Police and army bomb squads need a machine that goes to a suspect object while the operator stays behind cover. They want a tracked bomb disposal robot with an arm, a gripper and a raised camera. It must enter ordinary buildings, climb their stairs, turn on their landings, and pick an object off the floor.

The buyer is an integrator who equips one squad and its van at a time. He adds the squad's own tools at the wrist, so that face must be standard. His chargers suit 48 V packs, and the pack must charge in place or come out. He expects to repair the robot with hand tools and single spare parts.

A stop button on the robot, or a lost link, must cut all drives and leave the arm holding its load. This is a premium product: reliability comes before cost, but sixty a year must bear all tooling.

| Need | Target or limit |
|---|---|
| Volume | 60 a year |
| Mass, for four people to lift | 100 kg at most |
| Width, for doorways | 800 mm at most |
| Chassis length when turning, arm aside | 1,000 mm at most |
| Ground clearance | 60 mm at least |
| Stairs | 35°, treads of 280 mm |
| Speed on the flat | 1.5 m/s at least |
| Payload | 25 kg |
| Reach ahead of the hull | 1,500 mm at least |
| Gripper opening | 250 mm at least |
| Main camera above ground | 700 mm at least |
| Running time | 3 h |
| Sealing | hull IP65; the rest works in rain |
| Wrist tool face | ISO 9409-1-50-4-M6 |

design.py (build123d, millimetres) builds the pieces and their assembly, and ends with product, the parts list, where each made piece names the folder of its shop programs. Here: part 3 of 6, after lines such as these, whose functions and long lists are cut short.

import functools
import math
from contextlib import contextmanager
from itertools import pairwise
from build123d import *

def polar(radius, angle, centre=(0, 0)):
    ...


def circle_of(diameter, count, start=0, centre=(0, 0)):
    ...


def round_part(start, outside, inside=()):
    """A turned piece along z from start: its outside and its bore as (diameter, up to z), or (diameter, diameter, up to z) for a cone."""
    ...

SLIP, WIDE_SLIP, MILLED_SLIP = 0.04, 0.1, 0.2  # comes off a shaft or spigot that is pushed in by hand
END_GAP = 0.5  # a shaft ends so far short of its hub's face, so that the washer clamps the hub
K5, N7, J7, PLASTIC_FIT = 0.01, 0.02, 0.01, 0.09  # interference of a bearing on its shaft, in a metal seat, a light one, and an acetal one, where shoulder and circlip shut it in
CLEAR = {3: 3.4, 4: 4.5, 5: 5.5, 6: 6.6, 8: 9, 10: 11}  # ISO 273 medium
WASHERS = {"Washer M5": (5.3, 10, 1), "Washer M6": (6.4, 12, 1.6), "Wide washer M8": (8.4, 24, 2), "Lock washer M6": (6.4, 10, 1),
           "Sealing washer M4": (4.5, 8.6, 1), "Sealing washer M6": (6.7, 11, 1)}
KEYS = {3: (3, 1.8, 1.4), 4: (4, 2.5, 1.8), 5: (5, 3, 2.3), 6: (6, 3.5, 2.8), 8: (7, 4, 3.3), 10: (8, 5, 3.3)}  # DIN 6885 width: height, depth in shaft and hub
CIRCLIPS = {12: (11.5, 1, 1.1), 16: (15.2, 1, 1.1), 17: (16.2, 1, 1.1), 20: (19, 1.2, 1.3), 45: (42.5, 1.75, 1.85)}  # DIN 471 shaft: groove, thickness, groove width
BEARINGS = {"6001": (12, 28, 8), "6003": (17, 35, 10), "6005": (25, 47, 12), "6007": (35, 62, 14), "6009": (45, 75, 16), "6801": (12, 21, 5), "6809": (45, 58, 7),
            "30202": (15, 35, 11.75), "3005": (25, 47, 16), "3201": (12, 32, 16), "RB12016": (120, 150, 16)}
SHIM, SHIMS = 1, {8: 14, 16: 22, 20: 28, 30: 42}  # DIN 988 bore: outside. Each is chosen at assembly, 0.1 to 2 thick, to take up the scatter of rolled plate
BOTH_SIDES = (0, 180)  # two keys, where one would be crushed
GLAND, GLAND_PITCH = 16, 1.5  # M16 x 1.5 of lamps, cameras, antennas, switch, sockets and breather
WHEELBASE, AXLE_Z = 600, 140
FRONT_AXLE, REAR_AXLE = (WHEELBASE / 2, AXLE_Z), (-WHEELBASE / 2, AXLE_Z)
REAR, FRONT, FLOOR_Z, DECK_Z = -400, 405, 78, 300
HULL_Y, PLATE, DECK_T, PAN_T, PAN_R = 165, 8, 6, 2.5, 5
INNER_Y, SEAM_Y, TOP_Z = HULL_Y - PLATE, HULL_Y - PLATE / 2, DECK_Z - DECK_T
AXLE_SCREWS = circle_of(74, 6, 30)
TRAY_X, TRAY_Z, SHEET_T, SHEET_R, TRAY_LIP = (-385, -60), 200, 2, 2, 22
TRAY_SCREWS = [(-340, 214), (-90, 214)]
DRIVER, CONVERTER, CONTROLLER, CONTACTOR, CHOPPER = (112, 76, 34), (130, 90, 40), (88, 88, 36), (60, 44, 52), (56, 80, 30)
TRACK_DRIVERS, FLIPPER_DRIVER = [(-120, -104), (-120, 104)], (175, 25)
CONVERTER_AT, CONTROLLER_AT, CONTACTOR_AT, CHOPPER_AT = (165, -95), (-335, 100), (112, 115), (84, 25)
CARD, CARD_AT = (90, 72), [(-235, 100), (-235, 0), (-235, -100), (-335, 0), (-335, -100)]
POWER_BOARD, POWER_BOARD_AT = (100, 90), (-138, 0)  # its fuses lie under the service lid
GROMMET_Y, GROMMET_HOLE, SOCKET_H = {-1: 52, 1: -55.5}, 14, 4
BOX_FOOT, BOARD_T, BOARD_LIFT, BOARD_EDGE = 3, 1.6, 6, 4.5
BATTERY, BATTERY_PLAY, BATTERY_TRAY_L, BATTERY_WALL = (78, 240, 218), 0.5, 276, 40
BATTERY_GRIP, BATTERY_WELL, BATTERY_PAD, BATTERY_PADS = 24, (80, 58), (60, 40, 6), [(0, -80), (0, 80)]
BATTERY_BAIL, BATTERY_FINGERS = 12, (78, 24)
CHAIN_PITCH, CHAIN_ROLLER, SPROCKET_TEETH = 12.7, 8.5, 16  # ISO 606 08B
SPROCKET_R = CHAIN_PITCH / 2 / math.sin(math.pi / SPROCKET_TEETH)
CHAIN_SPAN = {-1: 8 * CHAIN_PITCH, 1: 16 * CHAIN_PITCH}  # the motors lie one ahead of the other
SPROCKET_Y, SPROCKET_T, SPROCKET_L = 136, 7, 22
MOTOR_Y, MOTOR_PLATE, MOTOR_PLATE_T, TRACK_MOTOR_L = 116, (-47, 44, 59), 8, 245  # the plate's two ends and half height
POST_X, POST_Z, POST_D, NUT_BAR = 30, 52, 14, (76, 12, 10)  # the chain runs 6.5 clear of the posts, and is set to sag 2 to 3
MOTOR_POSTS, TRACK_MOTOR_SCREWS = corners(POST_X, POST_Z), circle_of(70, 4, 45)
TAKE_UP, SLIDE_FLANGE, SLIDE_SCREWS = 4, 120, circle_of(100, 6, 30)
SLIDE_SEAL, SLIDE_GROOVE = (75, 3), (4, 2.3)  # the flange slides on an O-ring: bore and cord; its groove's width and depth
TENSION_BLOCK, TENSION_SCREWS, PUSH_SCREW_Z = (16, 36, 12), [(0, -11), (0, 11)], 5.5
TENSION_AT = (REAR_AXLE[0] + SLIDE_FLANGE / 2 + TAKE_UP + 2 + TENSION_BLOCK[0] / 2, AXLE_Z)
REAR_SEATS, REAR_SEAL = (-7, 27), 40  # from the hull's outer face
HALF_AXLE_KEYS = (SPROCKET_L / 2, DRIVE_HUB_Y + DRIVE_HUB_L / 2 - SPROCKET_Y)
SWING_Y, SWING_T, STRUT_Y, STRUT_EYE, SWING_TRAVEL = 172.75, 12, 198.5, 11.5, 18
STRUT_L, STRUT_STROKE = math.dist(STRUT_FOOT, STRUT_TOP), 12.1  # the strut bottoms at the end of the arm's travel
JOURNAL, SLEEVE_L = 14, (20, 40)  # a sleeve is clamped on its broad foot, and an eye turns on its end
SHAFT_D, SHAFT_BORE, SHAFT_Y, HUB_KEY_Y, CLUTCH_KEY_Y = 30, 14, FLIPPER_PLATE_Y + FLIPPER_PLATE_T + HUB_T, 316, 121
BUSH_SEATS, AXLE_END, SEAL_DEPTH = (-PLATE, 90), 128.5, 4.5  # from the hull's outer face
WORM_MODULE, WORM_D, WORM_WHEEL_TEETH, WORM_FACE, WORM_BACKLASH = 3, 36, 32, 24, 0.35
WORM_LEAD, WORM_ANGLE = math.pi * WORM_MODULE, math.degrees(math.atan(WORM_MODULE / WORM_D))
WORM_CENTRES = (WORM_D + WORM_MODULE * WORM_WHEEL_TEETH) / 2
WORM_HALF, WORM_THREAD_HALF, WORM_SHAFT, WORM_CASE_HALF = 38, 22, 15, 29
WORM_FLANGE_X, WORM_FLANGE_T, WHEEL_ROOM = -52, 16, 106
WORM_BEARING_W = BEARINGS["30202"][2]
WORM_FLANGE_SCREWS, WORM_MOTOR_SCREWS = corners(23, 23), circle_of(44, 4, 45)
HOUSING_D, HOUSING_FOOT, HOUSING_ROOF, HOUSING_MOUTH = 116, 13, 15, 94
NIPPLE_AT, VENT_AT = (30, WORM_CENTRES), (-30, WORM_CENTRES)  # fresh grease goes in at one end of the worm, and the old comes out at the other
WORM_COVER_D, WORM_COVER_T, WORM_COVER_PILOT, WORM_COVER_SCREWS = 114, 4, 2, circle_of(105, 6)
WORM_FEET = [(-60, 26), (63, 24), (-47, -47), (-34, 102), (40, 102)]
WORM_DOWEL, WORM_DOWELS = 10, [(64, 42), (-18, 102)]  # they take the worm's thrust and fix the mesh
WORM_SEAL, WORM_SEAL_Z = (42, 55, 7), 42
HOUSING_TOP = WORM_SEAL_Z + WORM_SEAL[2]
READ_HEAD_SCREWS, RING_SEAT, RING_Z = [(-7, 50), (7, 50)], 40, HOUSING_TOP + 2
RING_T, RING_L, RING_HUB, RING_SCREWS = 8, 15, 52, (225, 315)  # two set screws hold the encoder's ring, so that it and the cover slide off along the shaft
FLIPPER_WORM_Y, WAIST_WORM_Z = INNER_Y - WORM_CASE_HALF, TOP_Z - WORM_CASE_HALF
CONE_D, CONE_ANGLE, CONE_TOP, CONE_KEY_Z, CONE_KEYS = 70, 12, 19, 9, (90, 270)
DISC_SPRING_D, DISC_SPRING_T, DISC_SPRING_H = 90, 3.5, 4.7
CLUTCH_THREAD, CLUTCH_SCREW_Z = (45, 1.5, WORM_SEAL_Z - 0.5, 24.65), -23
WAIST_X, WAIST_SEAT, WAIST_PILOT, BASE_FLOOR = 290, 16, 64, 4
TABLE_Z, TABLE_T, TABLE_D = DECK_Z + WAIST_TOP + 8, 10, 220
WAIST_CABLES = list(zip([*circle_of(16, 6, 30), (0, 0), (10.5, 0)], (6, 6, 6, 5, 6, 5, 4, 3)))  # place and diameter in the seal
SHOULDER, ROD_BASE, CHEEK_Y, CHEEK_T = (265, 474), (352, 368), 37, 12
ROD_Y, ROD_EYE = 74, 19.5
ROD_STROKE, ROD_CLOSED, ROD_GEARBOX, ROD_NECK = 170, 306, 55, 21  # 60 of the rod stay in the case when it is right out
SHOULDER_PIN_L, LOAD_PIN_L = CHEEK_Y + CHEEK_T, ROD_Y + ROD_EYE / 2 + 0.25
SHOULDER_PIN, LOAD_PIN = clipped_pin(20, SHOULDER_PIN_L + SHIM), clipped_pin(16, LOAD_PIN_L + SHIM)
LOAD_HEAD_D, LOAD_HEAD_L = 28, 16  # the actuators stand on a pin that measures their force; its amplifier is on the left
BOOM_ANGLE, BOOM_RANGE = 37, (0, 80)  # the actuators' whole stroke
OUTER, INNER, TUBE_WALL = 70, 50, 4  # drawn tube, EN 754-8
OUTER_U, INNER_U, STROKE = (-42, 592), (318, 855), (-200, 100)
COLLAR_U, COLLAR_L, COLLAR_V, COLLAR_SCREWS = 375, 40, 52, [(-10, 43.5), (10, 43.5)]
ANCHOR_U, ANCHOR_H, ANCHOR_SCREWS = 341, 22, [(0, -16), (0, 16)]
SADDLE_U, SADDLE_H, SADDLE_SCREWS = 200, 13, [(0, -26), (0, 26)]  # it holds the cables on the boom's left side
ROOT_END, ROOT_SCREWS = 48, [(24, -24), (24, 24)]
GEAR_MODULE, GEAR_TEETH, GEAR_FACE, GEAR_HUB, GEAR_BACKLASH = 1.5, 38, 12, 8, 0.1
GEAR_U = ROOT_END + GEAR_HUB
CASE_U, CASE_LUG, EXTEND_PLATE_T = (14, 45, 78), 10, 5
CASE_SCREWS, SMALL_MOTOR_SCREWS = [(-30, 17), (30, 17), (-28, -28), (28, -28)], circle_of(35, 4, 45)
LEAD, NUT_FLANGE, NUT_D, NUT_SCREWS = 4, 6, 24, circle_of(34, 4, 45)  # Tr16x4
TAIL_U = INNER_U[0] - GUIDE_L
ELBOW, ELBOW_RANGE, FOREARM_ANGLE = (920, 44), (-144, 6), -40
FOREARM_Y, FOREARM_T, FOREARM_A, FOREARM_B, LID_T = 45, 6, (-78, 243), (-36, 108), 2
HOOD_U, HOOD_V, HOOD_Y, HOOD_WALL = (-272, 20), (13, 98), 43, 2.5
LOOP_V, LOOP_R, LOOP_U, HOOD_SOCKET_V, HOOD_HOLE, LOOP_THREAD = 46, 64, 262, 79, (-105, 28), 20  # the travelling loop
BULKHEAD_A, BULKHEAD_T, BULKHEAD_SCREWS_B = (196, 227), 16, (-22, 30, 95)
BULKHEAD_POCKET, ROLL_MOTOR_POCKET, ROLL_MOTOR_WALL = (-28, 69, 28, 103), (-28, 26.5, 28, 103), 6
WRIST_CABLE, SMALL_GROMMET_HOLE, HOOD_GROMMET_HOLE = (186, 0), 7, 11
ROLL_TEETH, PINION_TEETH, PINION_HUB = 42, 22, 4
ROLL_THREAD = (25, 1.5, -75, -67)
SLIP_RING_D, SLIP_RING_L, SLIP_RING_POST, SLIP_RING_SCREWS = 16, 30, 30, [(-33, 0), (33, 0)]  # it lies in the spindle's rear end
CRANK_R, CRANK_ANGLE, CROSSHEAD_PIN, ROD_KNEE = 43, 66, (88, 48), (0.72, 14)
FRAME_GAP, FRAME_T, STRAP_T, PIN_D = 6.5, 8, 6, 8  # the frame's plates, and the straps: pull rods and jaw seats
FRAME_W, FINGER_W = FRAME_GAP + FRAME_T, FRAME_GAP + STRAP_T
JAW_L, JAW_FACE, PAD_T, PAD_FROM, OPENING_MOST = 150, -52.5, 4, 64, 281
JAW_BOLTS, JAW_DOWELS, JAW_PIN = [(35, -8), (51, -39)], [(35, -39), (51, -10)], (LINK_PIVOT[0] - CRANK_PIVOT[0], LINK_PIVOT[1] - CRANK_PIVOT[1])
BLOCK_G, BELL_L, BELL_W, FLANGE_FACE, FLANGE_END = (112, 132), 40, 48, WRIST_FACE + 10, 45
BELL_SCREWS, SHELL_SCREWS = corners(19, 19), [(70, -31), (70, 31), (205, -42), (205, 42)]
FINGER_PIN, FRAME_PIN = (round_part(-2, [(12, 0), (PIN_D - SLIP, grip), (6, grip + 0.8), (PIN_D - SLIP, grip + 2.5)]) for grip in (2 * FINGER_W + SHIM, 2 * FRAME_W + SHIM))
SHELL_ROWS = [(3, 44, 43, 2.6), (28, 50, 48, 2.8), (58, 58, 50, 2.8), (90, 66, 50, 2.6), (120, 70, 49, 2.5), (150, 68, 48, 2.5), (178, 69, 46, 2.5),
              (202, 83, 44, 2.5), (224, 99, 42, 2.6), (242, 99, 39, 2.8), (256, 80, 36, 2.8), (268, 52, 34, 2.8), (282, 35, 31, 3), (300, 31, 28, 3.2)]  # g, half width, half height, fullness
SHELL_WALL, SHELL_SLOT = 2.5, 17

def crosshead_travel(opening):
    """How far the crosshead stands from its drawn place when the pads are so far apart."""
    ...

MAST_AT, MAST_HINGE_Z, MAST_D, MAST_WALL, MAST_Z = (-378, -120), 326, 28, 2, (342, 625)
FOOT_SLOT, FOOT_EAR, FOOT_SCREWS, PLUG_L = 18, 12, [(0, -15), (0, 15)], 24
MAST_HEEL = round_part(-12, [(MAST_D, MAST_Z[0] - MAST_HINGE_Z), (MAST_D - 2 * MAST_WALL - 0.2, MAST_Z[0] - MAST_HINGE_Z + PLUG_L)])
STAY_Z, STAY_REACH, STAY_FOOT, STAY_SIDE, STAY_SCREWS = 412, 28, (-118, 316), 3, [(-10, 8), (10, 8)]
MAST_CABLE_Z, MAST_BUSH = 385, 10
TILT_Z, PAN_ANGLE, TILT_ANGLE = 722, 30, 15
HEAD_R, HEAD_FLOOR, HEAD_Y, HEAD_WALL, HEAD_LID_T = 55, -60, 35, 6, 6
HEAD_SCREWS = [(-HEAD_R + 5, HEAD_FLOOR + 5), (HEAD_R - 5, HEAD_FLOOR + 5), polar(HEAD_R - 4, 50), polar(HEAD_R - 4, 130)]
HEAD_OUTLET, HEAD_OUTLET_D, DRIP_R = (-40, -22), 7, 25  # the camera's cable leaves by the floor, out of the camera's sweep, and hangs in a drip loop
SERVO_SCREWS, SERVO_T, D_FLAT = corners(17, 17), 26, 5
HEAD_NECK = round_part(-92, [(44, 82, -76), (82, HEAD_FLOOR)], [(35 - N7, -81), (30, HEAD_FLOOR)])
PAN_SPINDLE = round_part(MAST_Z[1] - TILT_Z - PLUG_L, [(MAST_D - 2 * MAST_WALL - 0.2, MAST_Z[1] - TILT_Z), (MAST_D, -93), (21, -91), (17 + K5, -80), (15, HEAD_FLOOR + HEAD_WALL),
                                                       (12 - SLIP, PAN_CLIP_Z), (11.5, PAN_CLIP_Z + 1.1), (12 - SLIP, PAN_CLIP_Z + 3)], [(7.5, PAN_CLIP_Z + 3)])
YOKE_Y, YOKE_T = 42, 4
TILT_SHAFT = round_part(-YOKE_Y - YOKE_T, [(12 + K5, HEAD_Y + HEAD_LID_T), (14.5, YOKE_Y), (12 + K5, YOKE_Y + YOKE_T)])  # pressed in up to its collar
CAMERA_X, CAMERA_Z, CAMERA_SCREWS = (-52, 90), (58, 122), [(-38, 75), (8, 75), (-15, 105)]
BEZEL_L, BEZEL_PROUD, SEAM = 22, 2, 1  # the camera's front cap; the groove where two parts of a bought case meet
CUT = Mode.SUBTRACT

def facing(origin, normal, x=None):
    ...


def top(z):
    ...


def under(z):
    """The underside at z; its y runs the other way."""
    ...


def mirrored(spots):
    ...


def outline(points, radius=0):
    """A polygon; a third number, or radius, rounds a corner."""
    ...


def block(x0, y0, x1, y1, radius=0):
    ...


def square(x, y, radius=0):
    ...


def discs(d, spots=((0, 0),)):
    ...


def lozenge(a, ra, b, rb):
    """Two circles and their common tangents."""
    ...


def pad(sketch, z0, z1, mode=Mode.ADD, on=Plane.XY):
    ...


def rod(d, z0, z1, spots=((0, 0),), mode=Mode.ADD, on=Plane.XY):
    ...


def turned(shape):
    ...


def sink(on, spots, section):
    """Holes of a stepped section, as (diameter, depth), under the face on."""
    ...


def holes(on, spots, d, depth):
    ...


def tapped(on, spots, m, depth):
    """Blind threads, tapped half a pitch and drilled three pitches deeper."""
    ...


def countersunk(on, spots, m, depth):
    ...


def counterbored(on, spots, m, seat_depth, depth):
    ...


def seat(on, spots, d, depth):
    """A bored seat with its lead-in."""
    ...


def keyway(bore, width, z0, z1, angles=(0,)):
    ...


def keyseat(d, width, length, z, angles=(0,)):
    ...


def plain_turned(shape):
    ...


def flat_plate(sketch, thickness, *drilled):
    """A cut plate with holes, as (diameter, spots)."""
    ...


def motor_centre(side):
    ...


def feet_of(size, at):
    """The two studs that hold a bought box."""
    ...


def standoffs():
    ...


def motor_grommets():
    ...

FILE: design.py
def make_jaw():
    with BuildPart() as p:
        pad(outline([(26, JAW_FACE, 2), (JAW_L, JAW_FACE, 1), (JAW_L, JAW_FACE + 19, 4), (36, 10, 10), (26, 10, 2)]), -FINGER_W, FINGER_W)
        for z in (FRAME_GAP, -FINGER_W):
            pad(block(0, -60, PAD_FROM - 3, 20), z, z + STRAP_T, CUT)
        holes(top(FRAME_GAP), JAW_BOLTS, 5, 2 * FRAME_GAP)
        holes(top(FRAME_GAP), JAW_DOWELS, 6, 2 * FRAME_GAP)
    return p.part


def make_jaw_pad():
    return flat_plate(square(JAW_L - PAD_FROM - 2, 2 * FINGER_W, 2), PAD_T)


def make_finger_pin():
    return plain_turned(FINGER_PIN)


def make_frame_pin():
    return plain_turned(FRAME_PIN)


@functools.cache
def shell_body(wall):
    """The gripper's sculpted body, less wall; the room runs past the open neck and stops short of the nose."""
    rows, sections = SHELL_ROWS, []
    for k, (g, half, high, full) in enumerate(rows):
        before, after = rows[max(k - 1, 0)], rows[min(k + 1, len(rows) - 1)]
        half -= wall * math.hypot(1, (after[1] - before[1]) / (after[0] - before[0])) * 1.2
        g -= wall * (k in (0, len(rows) - 1))
        bulge = lambda v: math.copysign(abs(v) ** (2 / full), v)
        points = [(g, half * bulge(c), (high - wall) * bulge(s)) for c, s in circle_of(2, 20, 9)]
        sections.append(Wire([Edge.make_spline([Vector(q) for q in points], periodic=True, parameters=list(range(21)))]))
    return Solid.make_loft(sections)


def make_grip_shell():
    with BuildPart() as p:
        add(shell_body(0))
        add(shell_body(SHELL_WALL), mode=CUT)
        with BuildPart(mode=Mode.PRIVATE) as posts:
            rod(13, FRAME_W, 60, SHELL_SCREWS)
            add(shell_body(SHELL_WALL / 2), mode=Mode.INTERSECT)
        pad(block(0, -120, 310, 120), -60, 0.2, CUT)
        for way in (-1, 1):
            pad(block(40, way * 17, 310, way * 120), 0, SHELL_SLOT, CUT)
        add(posts.part)
        counterbored(top(60), SHELL_SCREWS, 4, 60 - FRAME_W - 6.5, 60 - FRAME_W)
    return p.part


# ================================================================ Mast and head
def make_mast_foot():
    high, half = MAST_HINGE_Z - DECK_Z, FOOT_SLOT / 2 + FOOT_EAR
    with BuildPart() as p:
        # The rear faces stand 2.5 further in than the front ones, clear of the folded mast's heel
        pad(outline([(-16.5, 0), (19, 0), (14, high + 14, 12), (-11.5, high + 14, 12)]), -half, half, on=Plane.XZ)
        pad(square(50, FOOT_SLOT), 5, high + 14, CUT)
        holes(facing((0, -half, high), (0, -1, 0)), [(0, 0)], 10, FOOT_EAR)
        holes(facing((0, half, high), (0, 1, 0)), [(0, 0)], 8, FOOT_EAR)
        tapped(under(0), FOOT_SCREWS, 6, 12)
    return p.part


def make_mast_heel():
    tongue, shoulder = FOOT_SLOT / 2 - 0.2, MAST_Z[0] - MAST_HINGE_Z
    with BuildPart() as p:
        turned(MAST_HEEL)
        for way in (-1, 1):
            pad(block(-20, way * tongue, 20, way * 20), -12, shoulder - 1, CUT)
        rod(10.1, -20, 20, mode=CUT, on=Plane.XZ)
        tapped(facing((0, MAST_D / 2 - MAST_WALL, shoulder + PLUG_L / 2), (0, 1, 0)), [(0, 0)], 5, 11)
    return p.part


def make_mast_tube():
    length = MAST_Z[1] - MAST_Z[0]
    with BuildPart() as p:
        pad(discs(MAST_D) - discs(MAST_D - 2 * MAST_WALL), 0, length)
        for z, d, way in ((PLUG_L / 2, CLEAR[5], 1), (length - PLUG_L / 2, CLEAR[5], 1), (MAST_CABLE_Z - MAST_Z[0], MAST_BUSH, 1), (STAY_Z - MAST_Z[0], 5.2, -1)):
            holes(facing((0, way * MAST_D / 2, z), (0, way, 0)), [(0, 0)], d, 6)
    return p.part


def make_stay_collar():
    with BuildSketch() as s:
        add(discs(40) + outline([(10, STAY_SIDE), (STAY_REACH + 7, STAY_SIDE, 2), (STAY_REACH + 7, STAY_SIDE + 10, 2), (10, STAY_SIDE + 10)]))
        fillet(s.vertices().filter_by(lambda v: v.X > 5 and abs(math.hypot(v.X, v.Y) - 20) < 0.01 and v.Y > 1), 3.5)
    with BuildPart() as p:
        pad(s.sketch, -7, 7)
        seat(top(7), [(0, 0)], MAST_D + 0.2, 14)
        holes(facing((STAY_REACH, STAY_SIDE, 0), (0, -1, 0)), [(0, 0)], 5, 10)
        holes(facing((0, -20, 0), (0, -1, 0)), [(0, 0)], 5, 8)
    return p.part


def make_stay_lug():
    high = STAY_FOOT[1] - DECK_Z
    with BuildPart() as p:
        pad(outline([(-17, 0), (17, 0), (15, high + 7, 6), (-15, high + 7, 6)]), -STAY_SIDE - 10, -STAY_SIDE, on=Plane.XZ)
        holes(facing((0, STAY_SIDE, high), (0, -1, 0)), [(0, 0)], 5, 10)
        tapped(under(0), mirrored(STAY_SCREWS), 4, 11)
    return p.part


def make_pan_spindle():
    with BuildPart() as p:
        turned(PAN_SPINDLE)
        pad(block(D_FLAT, -8, 8, 8), HEAD_FLOOR + HEAD_WALL, 0, CUT)
        holes(facing((0, MAST_D / 2 - MAST_WALL, MAST_Z[1] - TILT_Z - PLUG_L / 2), (0, 1, 0)), [(0, 0)], 5, 10)
    return p.part


def make_head_neck():
    with BuildPart() as p:
        turned(HEAD_NECK)
        counterbored(under(-92), SERVO_SCREWS, 4, 20, 32)
    return p.part


def head_outline(inset=0):
    r = HEAD_R - inset
    return (discs(2 * r) & block(-r, 0, r, r)) + outline([(-r, 0), (-r, HEAD_FLOOR + inset, 5 + inset / 2), (r, HEAD_FLOOR + inset, 5 + inset / 2), (r, 0)])


def make_head_shell():
    """z is the tilt axis and y is up."""
    with BuildPart() as p:
        pad(head_outline() - head_outline(HEAD_WALL), -HEAD_Y, HEAD_Y)
        rod(7.5, -HEAD_Y, HEAD_Y, HEAD_SCREWS)
        holes(top(HEAD_Y), HEAD_SCREWS, 2.3, 2 * HEAD_Y)
        floor = facing((0, HEAD_FLOOR, 0), (0, -1, 0))
        holes(floor, SERVO_SCREWS, CLEAR[4], HEAD_WALL)
        holes(floor, [(0, 0)], 20, HEAD_WALL)
        holes(floor, mirrored([HEAD_OUTLET]), HEAD_OUTLET_D, HEAD_WALL + 1)
    return p.part


def head_lid(servo):
    with BuildPart() as p:
        pad(head_outline(), 0, HEAD_LID_T)
        holes(top(HEAD_LID_T), [(0, 0)], 18.5, HEAD_LID_T)
        seat(top(HEAD_LID_T), [(0, 0)], 21 - J7, 5)
        countersunk(top(HEAD_LID_T), SERVO_SCREWS * servo, 4, HEAD_LID_T) if servo else None
        sink(top(HEAD_LID_T), HEAD_SCREWS, [(6.2, 0), (6.2, 2.6), (3.2, 2.6), (3.2, HEAD_LID_T)])
    return p.part


def make_head_lid():
    return head_lid(False)


def make_servo_lid():
    return head_lid(True)


def make_tilt_shaft():
    end = YOKE_Y + YOKE_T
    with BuildPart() as p:
        turned(TILT_SHAFT)
        pad(block(D_FLAT, -8, 8, 8), -end, end, CUT)
        for face in (top(end), under(-end)):
            tapped(face, [(0, 0)], 4, 9)
    return p.part


def d_hole(play):
    return discs(12 + play) - block(D_FLAT + play / 2, -8, 8, 8)


def make_camera_arm():
    shape = outline([(CAMERA_X[0], -30, 6), (0, -22, 12), (20, -8, 14), (22, CAMERA_Z[1] - 4, 4), (CAMERA_X[0], CAMERA_Z[1] - 4, 4)])
    return flat_plate(shape - d_hole(0.25), YOKE_T, (CLEAR[4], CAMERA_SCREWS))


# ================================================================ Bought parts, to their catalogue sizes
def stack(start, *steps, bore=0):
    """Cylinders one on another along z, as (diameter, up to z)."""
    with BuildPart() as p:
        outside, inside = round_part(start, steps, [(bore, steps[-1][-1])])
        revolve(Plane.XZ * outline([*outside, *inside[::-1]]), Axis.Z)
    return p.part


def socket_screw(flats, head, start, *steps):
    with BuildPart() as p:
        add(stack(start, *steps))
        with BuildSketch(top(head)):
            RegularPolygon(flats / 2, 6, major_radius=False)
        extrude(amount=-0.55 * flats, mode=CUT)
    return p.part


def make_cap_screw(m, length):  # ISO 4762
    d, flats = {3: (5.5, 2.5), 4: (7, 3), 5: (8.5, 4), 6: (10, 5), 8: (13, 6)}[m]
    return socket_screw(flats, m, -length, (m, 0), (d, m))


def make_button_screw(m, length):  # ISO 7380
    d, high, flats = {3: (5.7, 1.65, 2), 4: (7.6, 2.2, 2.5), 5: (9.5, 2.75, 3), 6: (10.5, 3.3, 4), 8: (14, 4.4, 5)}[m]
    return socket_screw(flats, high, -length, (m, 0), (d, 0.88 * d, 0.4 * high), (0.88 * d, 0.48 * d, high))


def make_flat_screw(m, length):  # ISO 10642
    return socket_screw(m - 2 + (m < 5) / 2, 0, -length, (m, -0.62 * m), (m, 2.24 * m, 0))


def make_set_screw(m, length):  # ISO 4026
    return socket_screw(m / 2, 0, -length, (0.76 * m, m, 0.6 - length), (m, 0))


SHOULDER_SCREWS = {6: (5, 9.5, 10, 4.5, 3), 10: (8, 11, 16, 7, 5), 16: (12, 18, 24, 10, 8)}  # shoulder: thread, its length, head, its height, key


def make_shoulder_screw(d, length):  # ISO 7379
    m, thread, head, high, flats = SHOULDER_SCREWS[d]
    return socket_screw(flats, high, -length - thread, (m, -length), (d - SLIP, 0), (head, high))


def make_tapping_screw():
    return stack(-13, (0.6, 2.9, -10.7), (2.9, 0), (5.5, 1.4), (5.5, 3.6, 2.4))


def make_nut(m, flats, high):
    with BuildPart() as p:
        with BuildSketch():
            RegularPolygon(flats / 2, 6, major_radius=False)
            Circle(m / 2, mode=CUT)
        extrude(amount=high)
    return p.part


def make_lock_nut():  # ISO 10511
    with BuildPart() as p:
        add(make_nut(4, 7, 3.2))
        add(stack(3.2, (6.6, 5.6, 5), bore=4))
    return p.part


def make_ring(bore, outside, width):
    return stack(0, (outside, width), bore=bore)


def make_shim(bore):
    return make_ring(bore + 0.1, SHIMS[bore], SHIM)


def make_grease_nipple():  # DIN 71412 A
    with BuildPart() as p:
        add(make_nut(4, 7, 3))
        add(stack(-5.5, (6, 0), (4, 5), (4, 6.5, 7), (6.5, 4, 9.5)))
    return p.part


def make_load_pin():
    """The sole of its amplifier lies over the turret plate and keeps it from turning; -z is the robot's left."""
    half, sole = LOAD_HEAD_D / 2, TABLE_Z + TABLE_T + 0.3 - ROD_BASE[1]
    with BuildPart() as p:
        turned(LOAD_PIN)
        pad(discs(LOAD_HEAD_D) + block(-half, sole, half, 0), -LOAD_PIN_L - LOAD_HEAD_L, -LOAD_PIN_L)
    return p.part


def make_slotted_nut(m, outside, width):
    with BuildPart() as p:
        add(make_ring(m, outside, width))
        with PolarLocations(outside / 2, 4):
            Box(4, 5, 2 * width, mode=CUT)
    return p.part


def make_bearing_ring(kind, ring):
    bore, outside, width = BEARINGS[kind]
    split = round(bore + 0.32 * (outside - bore), 1) if kind != "RB12016" else 134
    if ring == "inner":
        return make_ring(bore, split, width)
    land = round(outside - 0.3 * (outside - bore), 1)  # the seals lie below the faces
    with BuildPart() as p:
        rod(outside, 0, width)
        sink(top(width), [(0, 0)], [(land, 0), (land, 0.4), (split + 0.2, 0.4), (split + 0.2, width - 0.4), (land, width - 0.4), (land, width)])
    return p.part


def make_circlip(shaft):
    groove, thick, _ = CIRCLIPS[shaft]
    return flat_plate(discs(shaft * 1.08 + 2.2) - discs(groove) - block(0, -1, shaft, 1), thick)


def make_e_clip():
    return flat_plate(discs(12) - discs(6) - block(0, -2.6, 8, 2.6), 0.7)


def make_key(width, length):
    """It lies along z, with its underside at x = 0."""
    with BuildPart() as p:
        pad(lozenge((0, (width - length) / 2), width / 2, (0, (length - width) / 2), width / 2), 0, KEYS[width][0], on=Plane.YZ)
    return p.part


def make_square_key(width, length):
    with BuildPart() as p:
        pad(square(width, length), 0, KEYS[width][0], on=Plane.YZ)
    return p.part


def make_disc_spring():
    """As set: 6 high when free, it presses with 10.5 kN."""
    with BuildPart() as p:
        revolve(Plane.XZ * outline([(23, DISC_SPRING_H - DISC_SPRING_T), (DISC_SPRING_D / 2, 0), (DISC_SPRING_D / 2, DISC_SPRING_T), (23, DISC_SPRING_H)]), Axis.Z)
    return p.part


def make_chain(side):
    span = CHAIN_SPAN[side]
    loop = lambda r: lozenge((0, 0), r, (span, 0), r)
    rollers = [polar(SPROCKET_R, 90 + 22.5 * k + turn, (x, 0)) for k in range(9) for x, turn in ((0, 0), (span, 180))]
    rollers += [(k * CHAIN_PITCH, y) for k in range(1, round(span / CHAIN_PITCH)) for y in (-SPROCKET_R, SPROCKET_R)]
    with BuildPart() as p:
        rod(CHAIN_ROLLER, -4, 4, rollers)
        for z in (-6.5, 3.9):
            pad(loop(SPROCKET_R + 5.9) - loop(SPROCKET_R - 5.9), z, z + 2.6)
    return p.part


def gearmotor(steps, pilot, screws, m, shaft, head=None):
    """Its face at z = 0 and its body below, as (diameter, length) from the face back."""
    with BuildPart() as p:
        z = 0
        for d, length in steps:
            rod(d, z - length, z)
            z -= length
        if head:
            pad(square(head[0], head[0], 6), -head[1], 0)
        rod(pilot, 0, 2)
        rod(shaft + 0.1, -12, 2, mode=CUT)
        rod(m, -12, 0, screws, CUT)
    return p.part


def make_track_motor():
    return gearmotor([(78, 70), (80, TRACK_MOTOR_L - 118), (70, 48)], 50, TRACK_MOTOR_SCREWS, 6, 25, (80, 70))


def keyed_shaft(d, collar, start, end, key, m):
    with BuildPart() as p:
        rod(collar, -12, start)
        rod(d, start, end - END_GAP)
        with_key(d, key, start + 2, end - 2)
        rod(m, end - 2.5 * m, end, mode=CUT)
    return p.part


TRACK_SHAFT = (SPROCKET_Y + SPROCKET_T - SPROCKET_L - MOTOR_Y, SPROCKET_Y + SPROCKET_T - MOTOR_Y)
EXTEND_SHAFT = (CASE_U[2] + EXTEND_PLATE_T - GEAR_U - GEAR_FACE - GEAR_HUB, CASE_U[2] + EXTEND_PLATE_T - GEAR_U)
ROLL_SHAFT = (ROLL_MOTOR_WALL + 1.5 - PINION_HUB, ROLL_MOTOR_WALL + 1.5 + GEAR_FACE)
GRIP_SHAFT, COUPLING = (8, 20), (BLOCK_G[1] + 7, BLOCK_G[1] + 20)  # where the coupling lies on the motor's shaft and on the screw
WORM_MIDDLE = WORM_FLANGE_T - WORM_FLANGE_X
FLIPPER_MOTOR_L, WAIST_MOTOR_L, ELBOW_MOTOR_L = 185, 175, 165  # with gearhead, brake and encoder


def make_track_motor_shaft():
    return keyed_shaft(20, 25, *TRACK_SHAFT, 6, 8)


def make_worm_motor(motor_d, length):
    return gearmotor([(52, 62), (motor_d, length - 92), (motor_d - 4, 30)], 28.9, WORM_MOTOR_SCREWS, 4, WORM_SHAFT)


def make_worm_motor_shaft():
    with BuildPart() as p:
        rod(WORM_SHAFT, -12, WORM_MIDDLE + WORM_HALF + WORM_BEARING_W)
        keyseat(WORM_SHAFT, 5, 40, WORM_MIDDLE)
    return p.part


def make_small_motor(*steps):
    return gearmotor(steps, 24.9, SMALL_MOTOR_SCREWS, 4, 15)


def make_extend_motor_shaft():
    return keyed_shaft(12, 15, *EXTEND_SHAFT, 4, 4)


def with_key(d, key, z0, z1):
    pad(block(0, -key / 2, d / 2 + KEYS[key][0] - KEYS[key][1], key / 2), z0, z1)


def make_plain_motor_shaft(start, end, beyond=0):
    with BuildPart() as p:
        add(stack(-12, (15, start), (12, end + beyond - END_GAP)))
        with_key(12, 4, start + 0.5, end - 1)
    return p.part


def make_coupling():
    step = COUPLING[1] - COUPLING[0]
    end = step + GRIP_SHAFT[1] - GRIP_SHAFT[0]
    with BuildPart() as p:
        rod(22, 0, end)
        for d, key, z0, z1 in ((10, 3, 0, step), (12, 4, step, end)):
            rod(d, z0, z1, mode=CUT)
            keyway(d, key, z0, z1)
    return p.part


def make_servo():
    with BuildPart() as p:
        pad(square(44, 44, 4), 0, SERVO_T)
        rod(24, 22, 43, [(0, SERVO_T / 2)], on=Plane.YZ)
        rod(18.1, 0, SERVO_T, mode=CUT)
        rod(4, 0, 12, SERVO_SCREWS, CUT)
    return p.part


def make_servo_output():
    return flat_plate(discs(18) - d_hole(0.04), SERVO_T)


EXTEND_SCREW = (TAIL_U - NUT_FLANGE + STROKE[0], TAIL_U + NUT_D + STROKE[1])  # the nut's ends at the ends of its travel
GRIP_TRAVEL = (crosshead_travel(OPENING_MOST), crosshead_travel(0))
GRIP_SCREW = (CROSSHEAD_PIN[0] - 8 - NUT_FLANGE + GRIP_TRAVEL[0] - 0.5, CROSSHEAD_PIN[0] - 8 + NUT_D + GRIP_TRAVEL[1] + 0.5)


def make_extend_screw():
    with BuildPart() as p:
        add(stack(ROOT_END - 25, (12, GEAR_U + GEAR_FACE), (20, EXTEND_SCREW[0]), (16, EXTEND_SCREW[1]), (20, EXTEND_SCREW[1] + 5)))
        keyseat(12, 4, 16, ROOT_END + 10)
    return p.part


def make_grip_screw():
    with BuildPart() as p:
        add(stack(GRIP_SCREW[0] - 5, (20, GRIP_SCREW[0]), (16, GRIP_SCREW[1]), (20, BLOCK_G[1] - 16), (12, COUPLING[0]), (10, COUPLING[1])))
        with_key(10, 3, COUPLING[0] + 0.5, COUPLING[1] - 0.5)
    return p.part


def make_lead_nut():
    with BuildPart() as p:
        add(stack(-NUT_FLANGE, (42, 0), (NUT_D - SLIP, NUT_D), bore=16.1))
        rod(CLEAR[4], -NUT_FLANGE, 0, NUT_SCREWS, CUT)
    return p.part


def eye(d, bore, width, z):
    """An eye across x at z."""
    rod(d, -width / 2, width / 2, [(0, z)], on=Plane.YZ)
    rod(bore, -width, width, [(0, z)], CUT, Plane.YZ)


ROD_TOP = polar(COLLAR_U, BOOM_ANGLE, SHOULDER)
ACTUATOR_L = math.dist(ROD_BASE, ROD_TOP)
STAY_TOP = (MAST_AT[0] + STAY_REACH, STAY_Z)


def make_actuator():
    end = ROD_CLOSED - ROD_NECK
    with BuildPart() as p:
        pad(lozenge((0, 0), 22, (0, 54), 22), 17, ROD_GEARBOX)
        chamfer(p.edges().group_by(Axis.Z)[0], 4)
        add(stack(ROD_GEARBOX, (42, end - 16), (42, 34, end)))
        add(Pos(0, 54) * stack(ROD_GEARBOX, (43, 170), (43 - 2 * SEAM, 170 + SEAM), (44, 178), (44, 40, 180)))
        pad(lozenge((0, 0), 23, (0, 54), 23) - lozenge((0, 0), 22 - SEAM, (0, 54), 22 - SEAM), 44, 44 + SEAM, CUT)
        pad(square(ROD_EYE, 26), 0, 17)
        eye(30, 16, ROD_EYE, 0)
        rod(28.2, ROD_GEARBOX - 1, end, mode=CUT)
    return p.part


def make_actuator_rod():
    with BuildPart() as p:
        rod(28, ROD_GEARBOX - ROD_CLOSED, -17)
        pad(square(ROD_EYE - 2, 16), -17, 0)
        eye(32, 16, ROD_EYE, 0)
    return p.part


def strut_half(d, length, bore, eye_d, eye_bore, eye_w, neck):
    """An eye at the origin and a tube or rod up from it."""
    with BuildPart() as p:
        rod(d, neck, length)
        rod(eye_w - 1, 0, neck)
        eye(eye_d, eye_bore, eye_w, 0)
        if bore:
            rod(bore, neck + 2, length, mode=CUT)
    return p.part


def make_strut_body():
    return strut_half(22, 62, 10.1, 24, JOURNAL, STRUT_EYE, 13)


def make_strut_rod():
    return strut_half(10, STRUT_L - STRUT_STROKE - 15, 0, 22, JOURNAL, STRUT_EYE, 12)


def make_stay_body():
    return strut_half(10, 150, 5.1, 12, 6, 5.6, 22)


def make_stay_rod():
    return strut_half(5, 226, 0, 12, 6, 5.6, 8)


def sockets_of(size):
    count = {CONTROLLER: 7, CONTACTOR: 2, CHOPPER: 1}.get(size, 3)
    return [(way * (size[0] / 2 - 6), (k - (count - 1) / 2) * (size[1] - 8) / count) for way in (-1, 1) for k in range(count)]


def make_box(size):
    """A metal case with two feet, and keyed sockets along both ends."""
    with BuildPart() as p:
        pad(square(size[0], size[1], 3), 0, size[2])
        if size is not CONTACTOR:
            for k in range(-3, 4):
                pad(Pos(0, 9 * k) * square(size[0] - 24, 5), size[2] - 6, size[2], CUT)
        rod(10.5, size[2], size[2] + SOCKET_H, sockets_of(size))
        for foot in feet_of(size, (0, 0)):
            pad(Pos(*foot) * square(14, 14), BOX_FOOT, size[2], CUT)
            rod(CLEAR[4], 0, BOX_FOOT, [foot], CUT)
    return p.part


def make_battery():
    """Its plugs lie in two wells under the hatch, and four fingers pass under the bridge between them."""
    half, high = BATTERY_WELL[0] / 2, BATTERY[2]
    with BuildPart() as p:
        pad(square(*BATTERY[:2], 6), 0, high)
        fillet(p.edges().group_by(Axis.Z)[0], 3)
        for way in (-1, 1):
            pad(block(way * BATTERY_GRIP / 2, -half, way * BATTERY[0], half), high - BATTERY_WELL[1], high, CUT)
        pad(Pos(0, high - BATTERY_BAIL - BATTERY_FINGERS[1] / 2) * square(*BATTERY_FINGERS, 6), -BATTERY_GRIP, BATTERY_GRIP, CUT, Plane.YZ)
    return p.part


def make_lamp():
    return stack(-18, (GLAND, 0), (44, 50, 8), (50, 26))


def make_lens(d):
    return stack(0, (d, 1), (d, 0.6 * d, 3))


def make_nose_camera():
    return stack(-18, (GLAND, 0), (38, 20), (30, 24))


def make_tether_socket():
    return stack(-16, (GLAND, 0), (24, 4), (20, 14))


def make_breather():
    return stack(-9, (GLAND, 0), (22, 5), (19, 10))


def make_o_ring(bore, cord):
    return Torus((bore + cord) / 2, cord / 2, mode=Mode.PRIVATE)


def make_main_switch():
    with BuildPart() as p:
        add(stack(-16, (GLAND, 0), (24, 4), (20, 7)))
        pad(square(6, 19, 2), 7, 16)
    return p.part


def make_antenna():
    return stack(-14, (GLAND, 0), (42, 12), (42, 26, 20))


def make_gland():
    return stack(-8, (GLAND, 0), (22, 4), (16, 6), (20, 18), (20, 14, 24), bore=8)


def make_stop_button():
    return stack(-42, (22, 0), (40, 10), (28, 20), (44, 62, 26), (62, 38), (62, 34, 47))


def ring_screws():
    return [facing((*polar(RING_HUB / 2, angle), (RING_T + RING_L) / 2), (*polar(1, angle), 0), (0, 0, 1)) for angle in RING_SCREWS]


def make_encoder_ring():
    with BuildPart() as p:
        add(stack(0, (66, RING_T), (RING_HUB, RING_L), bore=RING_SEAT))
        for face in ring_screws():
            holes(face, [(0, 0)], 4, RING_HUB / 2)
    return p.part


def make_read_head():
    with BuildPart() as p:
        pad(block(-12, 34, 12, 58, 2), 0, 12)
        rod(CLEAR[4], 0, 12, READ_HEAD_SCREWS, CUT)
    return p.part


def make_slip_ring():
    """z = 0 is the bulkhead's rear face."""
    back = -SLIP_RING_POST - 3
    with BuildPart() as p:
        pad(square(76, 12, 3), back, -SLIP_RING_POST)
        rod(8, -SLIP_RING_POST, 0, SLIP_RING_SCREWS)
        rod(8, -SLIP_RING_POST, -5)
        rod(CLEAR[3], back, 0, SLIP_RING_SCREWS, CUT)
    return p.part


SPINDLE_END = FOREARM_A[1] + ROLL_THREAD[2] - BULKHEAD_A[0]


def make_slip_ring_rotor():
    with BuildPart() as p:
        rod(SLIP_RING_D - 0.15, SPINDLE_END - 1, SPINDLE_END + SLIP_RING_L)
        rod(8.1, SPINDLE_END - 1, -5, mode=CUT)
    return p.part


def make_junction():
    with BuildPart() as p:
        pad(square(25, 70, 3), 0, ANCHOR_H)
        rod(21, -18, -12.5, [(0, LOOP_V - OUTER / 2)], on=Plane.YZ)
        rod(CLEAR[3], 0, ANCHOR_H, ANCHOR_SCREWS, CUT)
    return p.part


def make_loop_socket():
    return stack(-9, (LOOP_THREAD, 0), (28, 4), (24, 14))


def make_grommet():
    return stack(-2, (14, 16, 0), (GROMMET_HOLE, SHEET_T), (18, SHEET_T + 2), bore=10)


def make_waist_seal():
    with BuildPart() as p:
        add(stack(-10, (31.4, TABLE_T), (36, TABLE_T + 2)))
        rod(26, 2, TABLE_T + 2, mode=CUT)
        for spot, d in WAIST_CABLES:
            rod(d + 0.1, -10, 2, [spot], CUT)
    return p.part

def make_cable_saddle():
    with BuildPart() as p:
        pad(square(12, 62, 2), 0, SADDLE_H)
        pad(square(14, 42), 0, 9.1, CUT)
        rod(CLEAR[3], 0, SADDLE_H, SADDLE_SCREWS, CUT)
    return p.part


def make_small_grommet():
    return stack(-2, (SMALL_GROMMET_HOLE, 9, 0), (SMALL_GROMMET_HOLE, LID_T), (10, LID_T + 1.5), bore=4)


def make_hood_grommet():
    return stack(-2, (HOOD_GROMMET_HOLE, 13, 0), (HOOD_GROMMET_HOLE, HOOD_WALL), (15, HOOD_WALL + 1.5), bore=7)


def make_mast_bush():
    return stack(-3.2, (MAST_BUSH - 0.1, 0), (13, 1.5), bore=8)


def make_wrist_camera():
    with BuildPart() as p:
        pad(square(38, 36, 4), 0, 56)
        rod(22, 19, 24, [(0, 38)], on=Plane.YZ)
        rod(3, 0, 8, [(0, -12), (0, 12)], CUT)
    return p.part


def make_zoom_camera():
    """x looks forward, y is up and z is the tilt axis."""
    middle, joint = sum(CAMERA_Z) / 2, CAMERA_X[1] - BEZEL_L
    section = lambda out: block(CAMERA_Z[0] - out, -YOKE_Y - out, CAMERA_Z[1] + out, YOKE_Y + out, 6 + out)
    with BuildPart() as p:
        pad(section(0), *CAMERA_X, on=Plane.YZ)
        pad(section(BEZEL_PROUD), joint, CAMERA_X[1], on=Plane.YZ)
        chamfer(p.edges().group_by(Axis.X)[-1], BEZEL_PROUD)
        pad(section(BEZEL_PROUD) - section(-SEAM), joint - SEAM, joint, CUT, Plane.YZ)
        rod(54, CAMERA_X[1] - 6, CAMERA_X[1], [(middle, 0)], CUT, Plane.YZ)
        for z in (-YOKE_Y, YOKE_Y - 8):
            rod(4, z, z + 8, CAMERA_SCREWS, CUT)
    return p.part


# ================================================================ Where each copy goes, in the order of assembly
PLACES, BODIES, JOINS, ORDER = {}, {"hull": []}, [], [[]]
JOINTS, COUPLES, LOOPS, DRIVES, STOPS = [], [], [], [], []
UP, DOWN, AHEAD = Vector(0, 0, 1), Vector(0, 0, -1), Vector(1, 0, 0)
BELOW, FLIP = (0, 0, -1), Rot(180, 0, 0)
SIDES = {-1: "right", 1: "left"}


def frame(origin, z=(0, 0, 1), x=(1, 0, 0)):
    return Location(Plane(origin, x_dir=x, z_dir=z))


def flank(side, spot, y):
    """At x, z = spot on one side of the robot, with z outward."""
    return frame((spot[0], side * y, spot[1]), (0, side, 0))


def upright(side, spot, y, thickness):
    """For a flat piece that has the same way up on both sides."""
    return frame((spot[0], -y if side < 0 else y + thickness, spot[1]), (0, -1, 0))


def lifted(at, z):
    return at * Pos(0, 0, z)


def pattern(at, spots, z=0, turn=Rot()):
    return [at * Pos(x, y, z) * turn for x, y in spots]


def heading(at, way=(0, 0, 1)):
    """A direction of the frame at, in the robot's."""
    return way if isinstance(way, Vector) else (at * Pos(*way)).position - at.position


def numbers(v):
    return [round(k, 4) + 0 for k in v]


def copy_of(name, body, at):
    PLACES.setdefault(name, []).append(at)
    BODIES.setdefault(body, []).append(copy := f"{name}-{len(PLACES[name])}")
    return copy


def put(name, body, at, /, way=(0, 0, 1), travel=120, **words):
    """Copies of a piece at one place or several; they come from the way given in their own frame, or as a Vector in the robot's."""
    copies, steps = [], {}
    for place in at if isinstance(at, list) else [at]:
        copies.append(copy_of(name, body, place))
        steps.setdefault(tuple(numbers(heading(place, way))), []).append(copies[-1])
    for direction, together in steps.items():
        ORDER[-1].append({"put": together, **({} if "in_place" in words else {"from": list(direction), "travel": travel}), **words})
    return copies if isinstance(at, list) else copies[0]


def unit(fixed, moving, at, way=(0, 0, 1), travel=120, moving_at=None):
    """Both parts of a bought unit, each as (name, body)."""
    copies = [copy_of(*fixed, at), copy_of(*moving, moving_at or at)]
    ORDER[-1].append({"put": copies, "from": numbers(heading(at, way)), "travel": travel})
    return copies


@contextmanager
def group(name, way=None, travel=150, **words):
    """What is built aside, and then put in as one."""
    ORDER.append([])
    yield
    steps = ORDER.pop()
    ORDER[-1] += [{"group": name, "steps": steps}, {"put": ["@" + name], "from": numbers(way), "travel": travel, **words}]


def join(a, b, how="press"):
    for one in a if isinstance(a, list) else [a]:
        JOINS.append([one, b, how])


def screws(kind, m, length, body, at, washer=None, travel=None):
    if washer:
        at = at if isinstance(at, list) else [at]
        put(washer, body, at, travel=20)
        at = [lifted(place, WASHERS[washer][2]) for place in at]
    return put(f"{kind} screw M{m}x{length}", body, at, travel=travel or length + 6)


def bearing(kind, outer, inner, at, way=(0, 0, 1), seat_in=None):
    rings = unit((f"Bearing {kind} outer", outer), (f"Bearing {kind} inner", inner), at, way)
    if seat_in:
        join(rings[0], seat_in)
    return rings


def key(width, length, body, at, shaft_d, angles=(0,), kind="Key"):
    return put(f"{kind} {width}x{length}", body, [at * Rot(0, 0, angle) * Pos(shaft_d / 2 - KEYS[width][1], 0, 0) for angle in angles], (1, 0, 0), 30)


def circlip(d, body, at, shaft):
    join(put(f"Circlip {d}", body, at, travel=60), shaft, "snap")


def shim(d, body, at):
    put(f"Shim {d}x{SHIMS[d]}", body, at, travel=60)


def capped(body, at, length=16):
    """A washer and screw on a shaft's end."""
    put("End washer", body, at, travel=30)
    screws("Button", 8, length, body, lifted(at, 4))


def hinge(name, on, at, limits=None, moves=None, axis=(0, 0, 1), kind="hinge", **words):
    JOINTS.append({"name": name, "type": kind, "on": on, "moves": moves or name, "at": numbers(at.position), "axis": numbers(heading(at, axis)), **({"range": list(limits)} if limits else {}), **words})


def close_loop(a, b, at):
    LOOPS.append({"between": [a, b], "at": numbers(at.position), "axis": numbers(heading(at))})


def couple(follows, drive, between, **words):
    COUPLES.append({"follows": follows, "drive": drive, "between": between, **words})


def drive(joint, by, rated, peak, speed, brake=True):
    DRIVES.append({"joint": joint, "by": by, "rated": rated, "peak": peak, "speed": speed, "brake": brake})


def aimed(a, b, y):
    """At a, with z toward b and x across the robot; both as x, z."""
    return frame((a[0], y, a[1]), (b[0] - a[0], 0, b[1] - a[1]), (0, 1, 0))


ACROSS, LEFT = Vector(0, -1, 0), Vector(0, 1, 0)
FLIPPER_WORM = frame((FRONT_AXLE[0], FLIPPER_WORM_Y, AXLE_Z), ACROSS)
WAIST_WORM = frame((WAIST_X, 0, WAIST_WORM_Z), DOWN)
BOOM = Pos(SHOULDER[0], 0, SHOULDER[1]) * Rot(0, -BOOM_ANGLE, 0)
ELBOW_WORM = BOOM * frame((ELBOW[0], 0, ELBOW[1]), ACROSS)
ELBOW_ANGLE = FOREARM_ANGLE - BOOM_ANGLE
FOREARM = ELBOW_WORM * Rot(0, 0, ELBOW_ANGLE)
GRIPPER = FOREARM * Pos(FOREARM_A[1], 0, 0)
HEAD = Pos(*MAST_AT, TILT_Z) * Rot(0, 0, PAN_ANGLE)
TILT = HEAD * Rot(90, 0, 0)
CAMERA = TILT * Rot(0, 0, TILT_ANGLE)


def along_boom(u, v=0):
    return BOOM * frame((u, 0, v), (1, 0, 0), (0, 1, 0))


def along_forearm(a, b=0):
    return FOREARM * frame((a, b, 0), (1, 0, 0), (0, 0, -1))


def along_gripper(g):
    return GRIPPER * frame((g, 0, 0), (1, 0, 0), (0, 1, 0))


# ---------------------------------------------------------------- Hull
def fit_side(side):
    """A side plate with its axles."""
    hand = SIDES[side]
    wheel, inward = f"{hand} wheel", Vector(0, -side, 0)
    plate = put(f"{hand.title()} side", "hull", upright(side, (0, 0), INNER_Y, PLATE), -inward)
    front, rear = flank(side, FRONT_AXLE, HULL_Y), flank(side, REAR_AXLE, HULL_Y)
    with group(f"{hand} hollow axle", -inward):
        axle = put("Hollow axle", "hull", front)
        join(put("Bush 30x34x30", "hull", lifted(front, BUSH_SEATS[0]), BELOW), axle)
        join(put("Bush 30x34x30", "hull", lifted(front, BUSH_SEATS[1])), axle)
    with group(f"{hand} axle housing", -inward):
        housing = put("Axle housing", "hull", rear)
        rings = [bearing("6005", "hull", wheel, lifted(rear, z), way, housing) for z, way in zip(REAR_SEATS, (BELOW, (0, 0, 1)))]
        join(put("Seal 30x47x7", "hull", lifted(rear, REAR_SEAL + 1)), housing)
        put("O-ring 75x3", "hull", lifted(rear, SLIDE_GROOVE[1] / 2), BELOW, 30)
    join(axle, plate, "glue")  # flange sealant
    screws("Button", 6, 16, "hull", pattern(front, AXLE_SCREWS, 8))
    screws("Button", 6, 16, "hull", pattern(rear, SLIDE_SCREWS, 8), "Washer M6")
    put("Tension block", "hull", at := flank(side, TENSION_AT, HULL_Y))
    screws("Button", 5, 20, "hull", pattern(at, TENSION_SCREWS, TENSION_BLOCK[2]))
    screws("Cap", 5, 30, "hull", rear * facing((SLIDE_FLANGE / 2 + 30, 0, PUSH_SCREW_Z), (1, 0, 0)).location)
    end = flank(side, REAR_AXLE, SPROCKET_Y)
    join([ring[1] for ring in rings], put("Half axle", wheel, end, travel=150))


def fit_track_drive(side):
    hand = SIDES[side]
    wheel, rotor, inward = f"{hand} wheel", f"{hand} motor", Vector(0, -side, 0)
    rear, end, face = flank(side, REAR_AXLE, HULL_Y), flank(side, REAR_AXLE, SPROCKET_Y), flank(side, motor_centre(side), MOTOR_Y)
    key(6, 18, wheel, lifted(end, HALF_AXLE_KEYS[0]), 20)
    driven = put("Sprocket", wheel, end, BELOW)
    screws("Button", 8, 16, wheel, end * FLIP, "Wide washer M8")
    put("Motor spacer", "hull", pattern(face, MOTOR_POSTS), BELOW)
    with group(f"{hand} track motor", inward, 300):
        motor = unit(("Track motor", "hull"), ("Track motor shaft", rotor), face)
        put("Motor plate" if side < 0 else "Left motor plate", "hull", face)
        screws("Button", 6, 16, "hull", pattern(face, TRACK_MOTOR_SCREWS, MOTOR_PLATE_T))
        driver = put("Sprocket", rotor, lifted(face, TRACK_SHAFT[1]) * FLIP, BELOW)
        capped(rotor, lifted(face, TRACK_SHAFT[1]))
    put("Nut bar", "hull", pattern(face, [(0, -POST_Z), (0, POST_Z)], -NUT_BAR[2]), BELOW, 40)
    screws("Button", 6, 60, "hull", pattern(face, MOTOR_POSTS, HULL_Y - MOTOR_Y), "Sealing washer M6")
    chain = put(f"{hand.title()} chain", "hull", lifted(end, SPROCKET_T / 2), in_place="wound")  # closed with a connecting link
    hinge(f"{hand} track", "hull", rear, moves=wheel, axis=LEFT)
    hinge(rotor, "hull", face, axis=LEFT)
    couple(rotor, f"{hand} track", [driver, driven], belt=chain)
    drive(f"{hand} track", motor, 44, 80, 900)


def worm_axis(at):
    return at * frame((WORM_FLANGE_X, WORM_CENTRES, 0), (1, 0, 0), (0, -1, 0))


def fit_far_bearing(name, body, at, housing):
    return bearing("30202", body, f"{name} worm", lifted(worm_axis(at), WORM_HALF - WORM_FLANGE_X), BELOW, housing)[1]


def fit_worm_drive(name, body, at, far_ring, wheel_angle=0):
    """The worm is screwed in past its wheel; the gearmotor follows with its flange and the near bearing."""
    rotor, axis = f"{name} worm", worm_axis(at)
    spin = axis * Rot(0, 0, wheel_angle * WORM_WHEEL_TEETH)
    worm = put("Worm", rotor, lifted(spin, -WORM_FLANGE_X), BELOW, 95, lead=round(WORM_LEAD, 4), at=numbers(axis.position))
    with group(f"{name} motor", heading(axis, BELOW), 122):
        motor = unit((f"{name.title()} motor", body), (f"{name.title()} motor shaft", rotor), lifted(axis, -WORM_FLANGE_T), moving_at=lifted(spin, -WORM_FLANGE_T))
        flange = put("Worm flange", body, axis, travel=150)
        screws("Cap", 4, 25, body, pattern(axis, WORM_MOTOR_SCREWS))
        near_ring = bearing("30202", body, rotor, lifted(axis, -WORM_BEARING_W), seat_in=flange)[1]
        put("Worm spacer", rotor, axis)
        key(5, 40, rotor, lifted(spin, -WORM_FLANGE_X), WORM_SHAFT)
    join([near_ring, far_ring], motor[1])
    screws("Cap", 5, 25, body, pattern(axis, WORM_FLANGE_SCREWS, -WORM_FLANGE_T, FLIP), travel=200)
    hinge(rotor, body, axis)
    return motor, worm


def fit_worm_box(name, joint, body, at, wheel, wall, thickness, travel):
    """The housing over a wheel, its drive, its cover, and the encoder on the hub's end outside the grease."""
    join(put("Dowel 10x20", "hull", pattern(at, WORM_DOWELS, -WORM_CASE_HALF - thickness), travel=40), wall)
    with group(f"{name} housing", heading(at), travel):
        housing = put("Worm housing", "hull", at)
        far_ring = fit_far_bearing(name, "hull", at, housing)
        put("Grease nipple", "hull", at * Pos(*NIPPLE_AT, WORM_CASE_HALF), travel=20)
        screws("Button", 6, 8, "hull", at * Pos(*VENT_AT, WORM_CASE_HALF), "Sealing washer M6")
    join(housing, wall, "glue")  # flange sealant
    screws("Cap", 6, 20, "hull", pattern(at, WORM_FEET, HOUSING_FOOT - WORM_CASE_HALF), "Lock washer M6")
    motor, worm = fit_worm_drive(name, "hull", at, far_ring)
    with group(f"{name} cover", heading(at), travel):
        cover = put("Worm cover", "hull", at)
        join(put("Seal 42x55x7", "hull", lifted(at, WORM_SEAL_Z), travel=30), cover)
    screws("Button", 4, 12, "hull", pattern(at, WORM_COVER_SCREWS, WORM_CASE_HALF + WORM_COVER_T))
    put("Encoder ring", body, ring := lifted(at, RING_Z), travel=travel)
    screws("Set", 4, 6, body, [ring * face.location for face in ring_screws()])
    put("Read head", "hull", lifted(at, HOUSING_TOP))
    screws("Cap", 4, 20, "hull", pattern(at, READ_HEAD_SCREWS, HOUSING_TOP + 12))
    couple(f"{name} worm", joint, [worm, wheel], ratio=WORM_WHEEL_TEETH)
    return motor


def fit_flipper_shaft():
    at = FLIPPER_WORM
    with group("flipper shaft", ACROSS, 700):
        put("Flipper shaft", "flippers", flank(1, FRONT_AXLE, 0))
        key(8, 63, "flippers", flank(1, FRONT_AXLE, CLUTCH_KEY_Y), SHAFT_D, BOTH_SIDES)
        put("Clutch hub", "flippers", at, BELOW, 300)
        screws("Set", 5, 8, "flippers", at * frame((0, SHAFT_D / 2 + 8, CLUTCH_SCREW_Z), (0, 1, 0)))
        key(8, 20, "flippers", lifted(at, CONE_KEY_Z), 45, CONE_KEYS)
        wheel = put("Clutch wheel", "flippers", at, travel=520)
        put("Clutch cone", "flippers", at * Rot(0, 0, CONE_KEYS[0]), travel=520)
        for z in (CONE_TOP, CONE_TOP + DISC_SPRING_T):
            put("Disc spring", "flippers", lifted(at, z), travel=520)
        put("Slotted nut KMK9", "flippers", lifted(at, CONE_TOP + DISC_SPRING_T + DISC_SPRING_H), travel=520)
    hinge("flippers", "hull", at)
    drive("flippers", fit_worm_box("flipper", "flippers", "flippers", at, wheel, "Left side-1", PLATE, 520), 250, 400, 15)  # at rest, worm and brake hold until the clutch slips


def fit_boxes(sheet, z, thickness, *boxes):
    """On clinched studs, which are watertight and leave the nuts on top."""
    for name, size, at in boxes:
        join(put("Stud M4x12", "hull", pattern(Pos(0, 0, z - thickness), feet_of(size, at)), BELOW, 20), sheet)
        put(name, "hull", Pos(*at, z))
        put("Lock nut M4", "hull", pattern(Pos(0, 0, z + BOX_FOOT), feet_of(size, at)), travel=60)


def fit_board_tray():
    floor = TRAY_Z + SHEET_T
    with group("board tray", UP, 150):
        tray = put("Board tray", "hull", Pos(0, 0, TRAY_Z))
        for side in SIDES:
            join(put("Clinch nut M4", "hull", [flank(side, spot, INNER_Y - SHEET_T) * FLIP for spot in TRAY_SCREWS], travel=20), tray)
        join(put("Grommet", "hull", pattern(Pos(0, 0, TRAY_Z), motor_grommets()), travel=20), tray, "snap")
        join(put("Standoff M3x8", "hull", pattern(Pos(0, 0, TRAY_Z), standoffs()), BELOW, 20), tray)
        put("Joint card", "hull", pattern(Pos(0, 0, floor + BOARD_LIFT), CARD_AT))
        put("Power board", "hull", Pos(*POWER_BOARD_AT, floor + BOARD_LIFT))
        screws("Button", 3, 6, "hull", pattern(Pos(0, 0, floor + BOARD_LIFT + BOARD_T), standoffs()))
        fit_boxes(tray, floor, SHEET_T, *(("Servo driver", DRIVER, at) for at in TRACK_DRIVERS), ("Controller", CONTROLLER, CONTROLLER_AT))
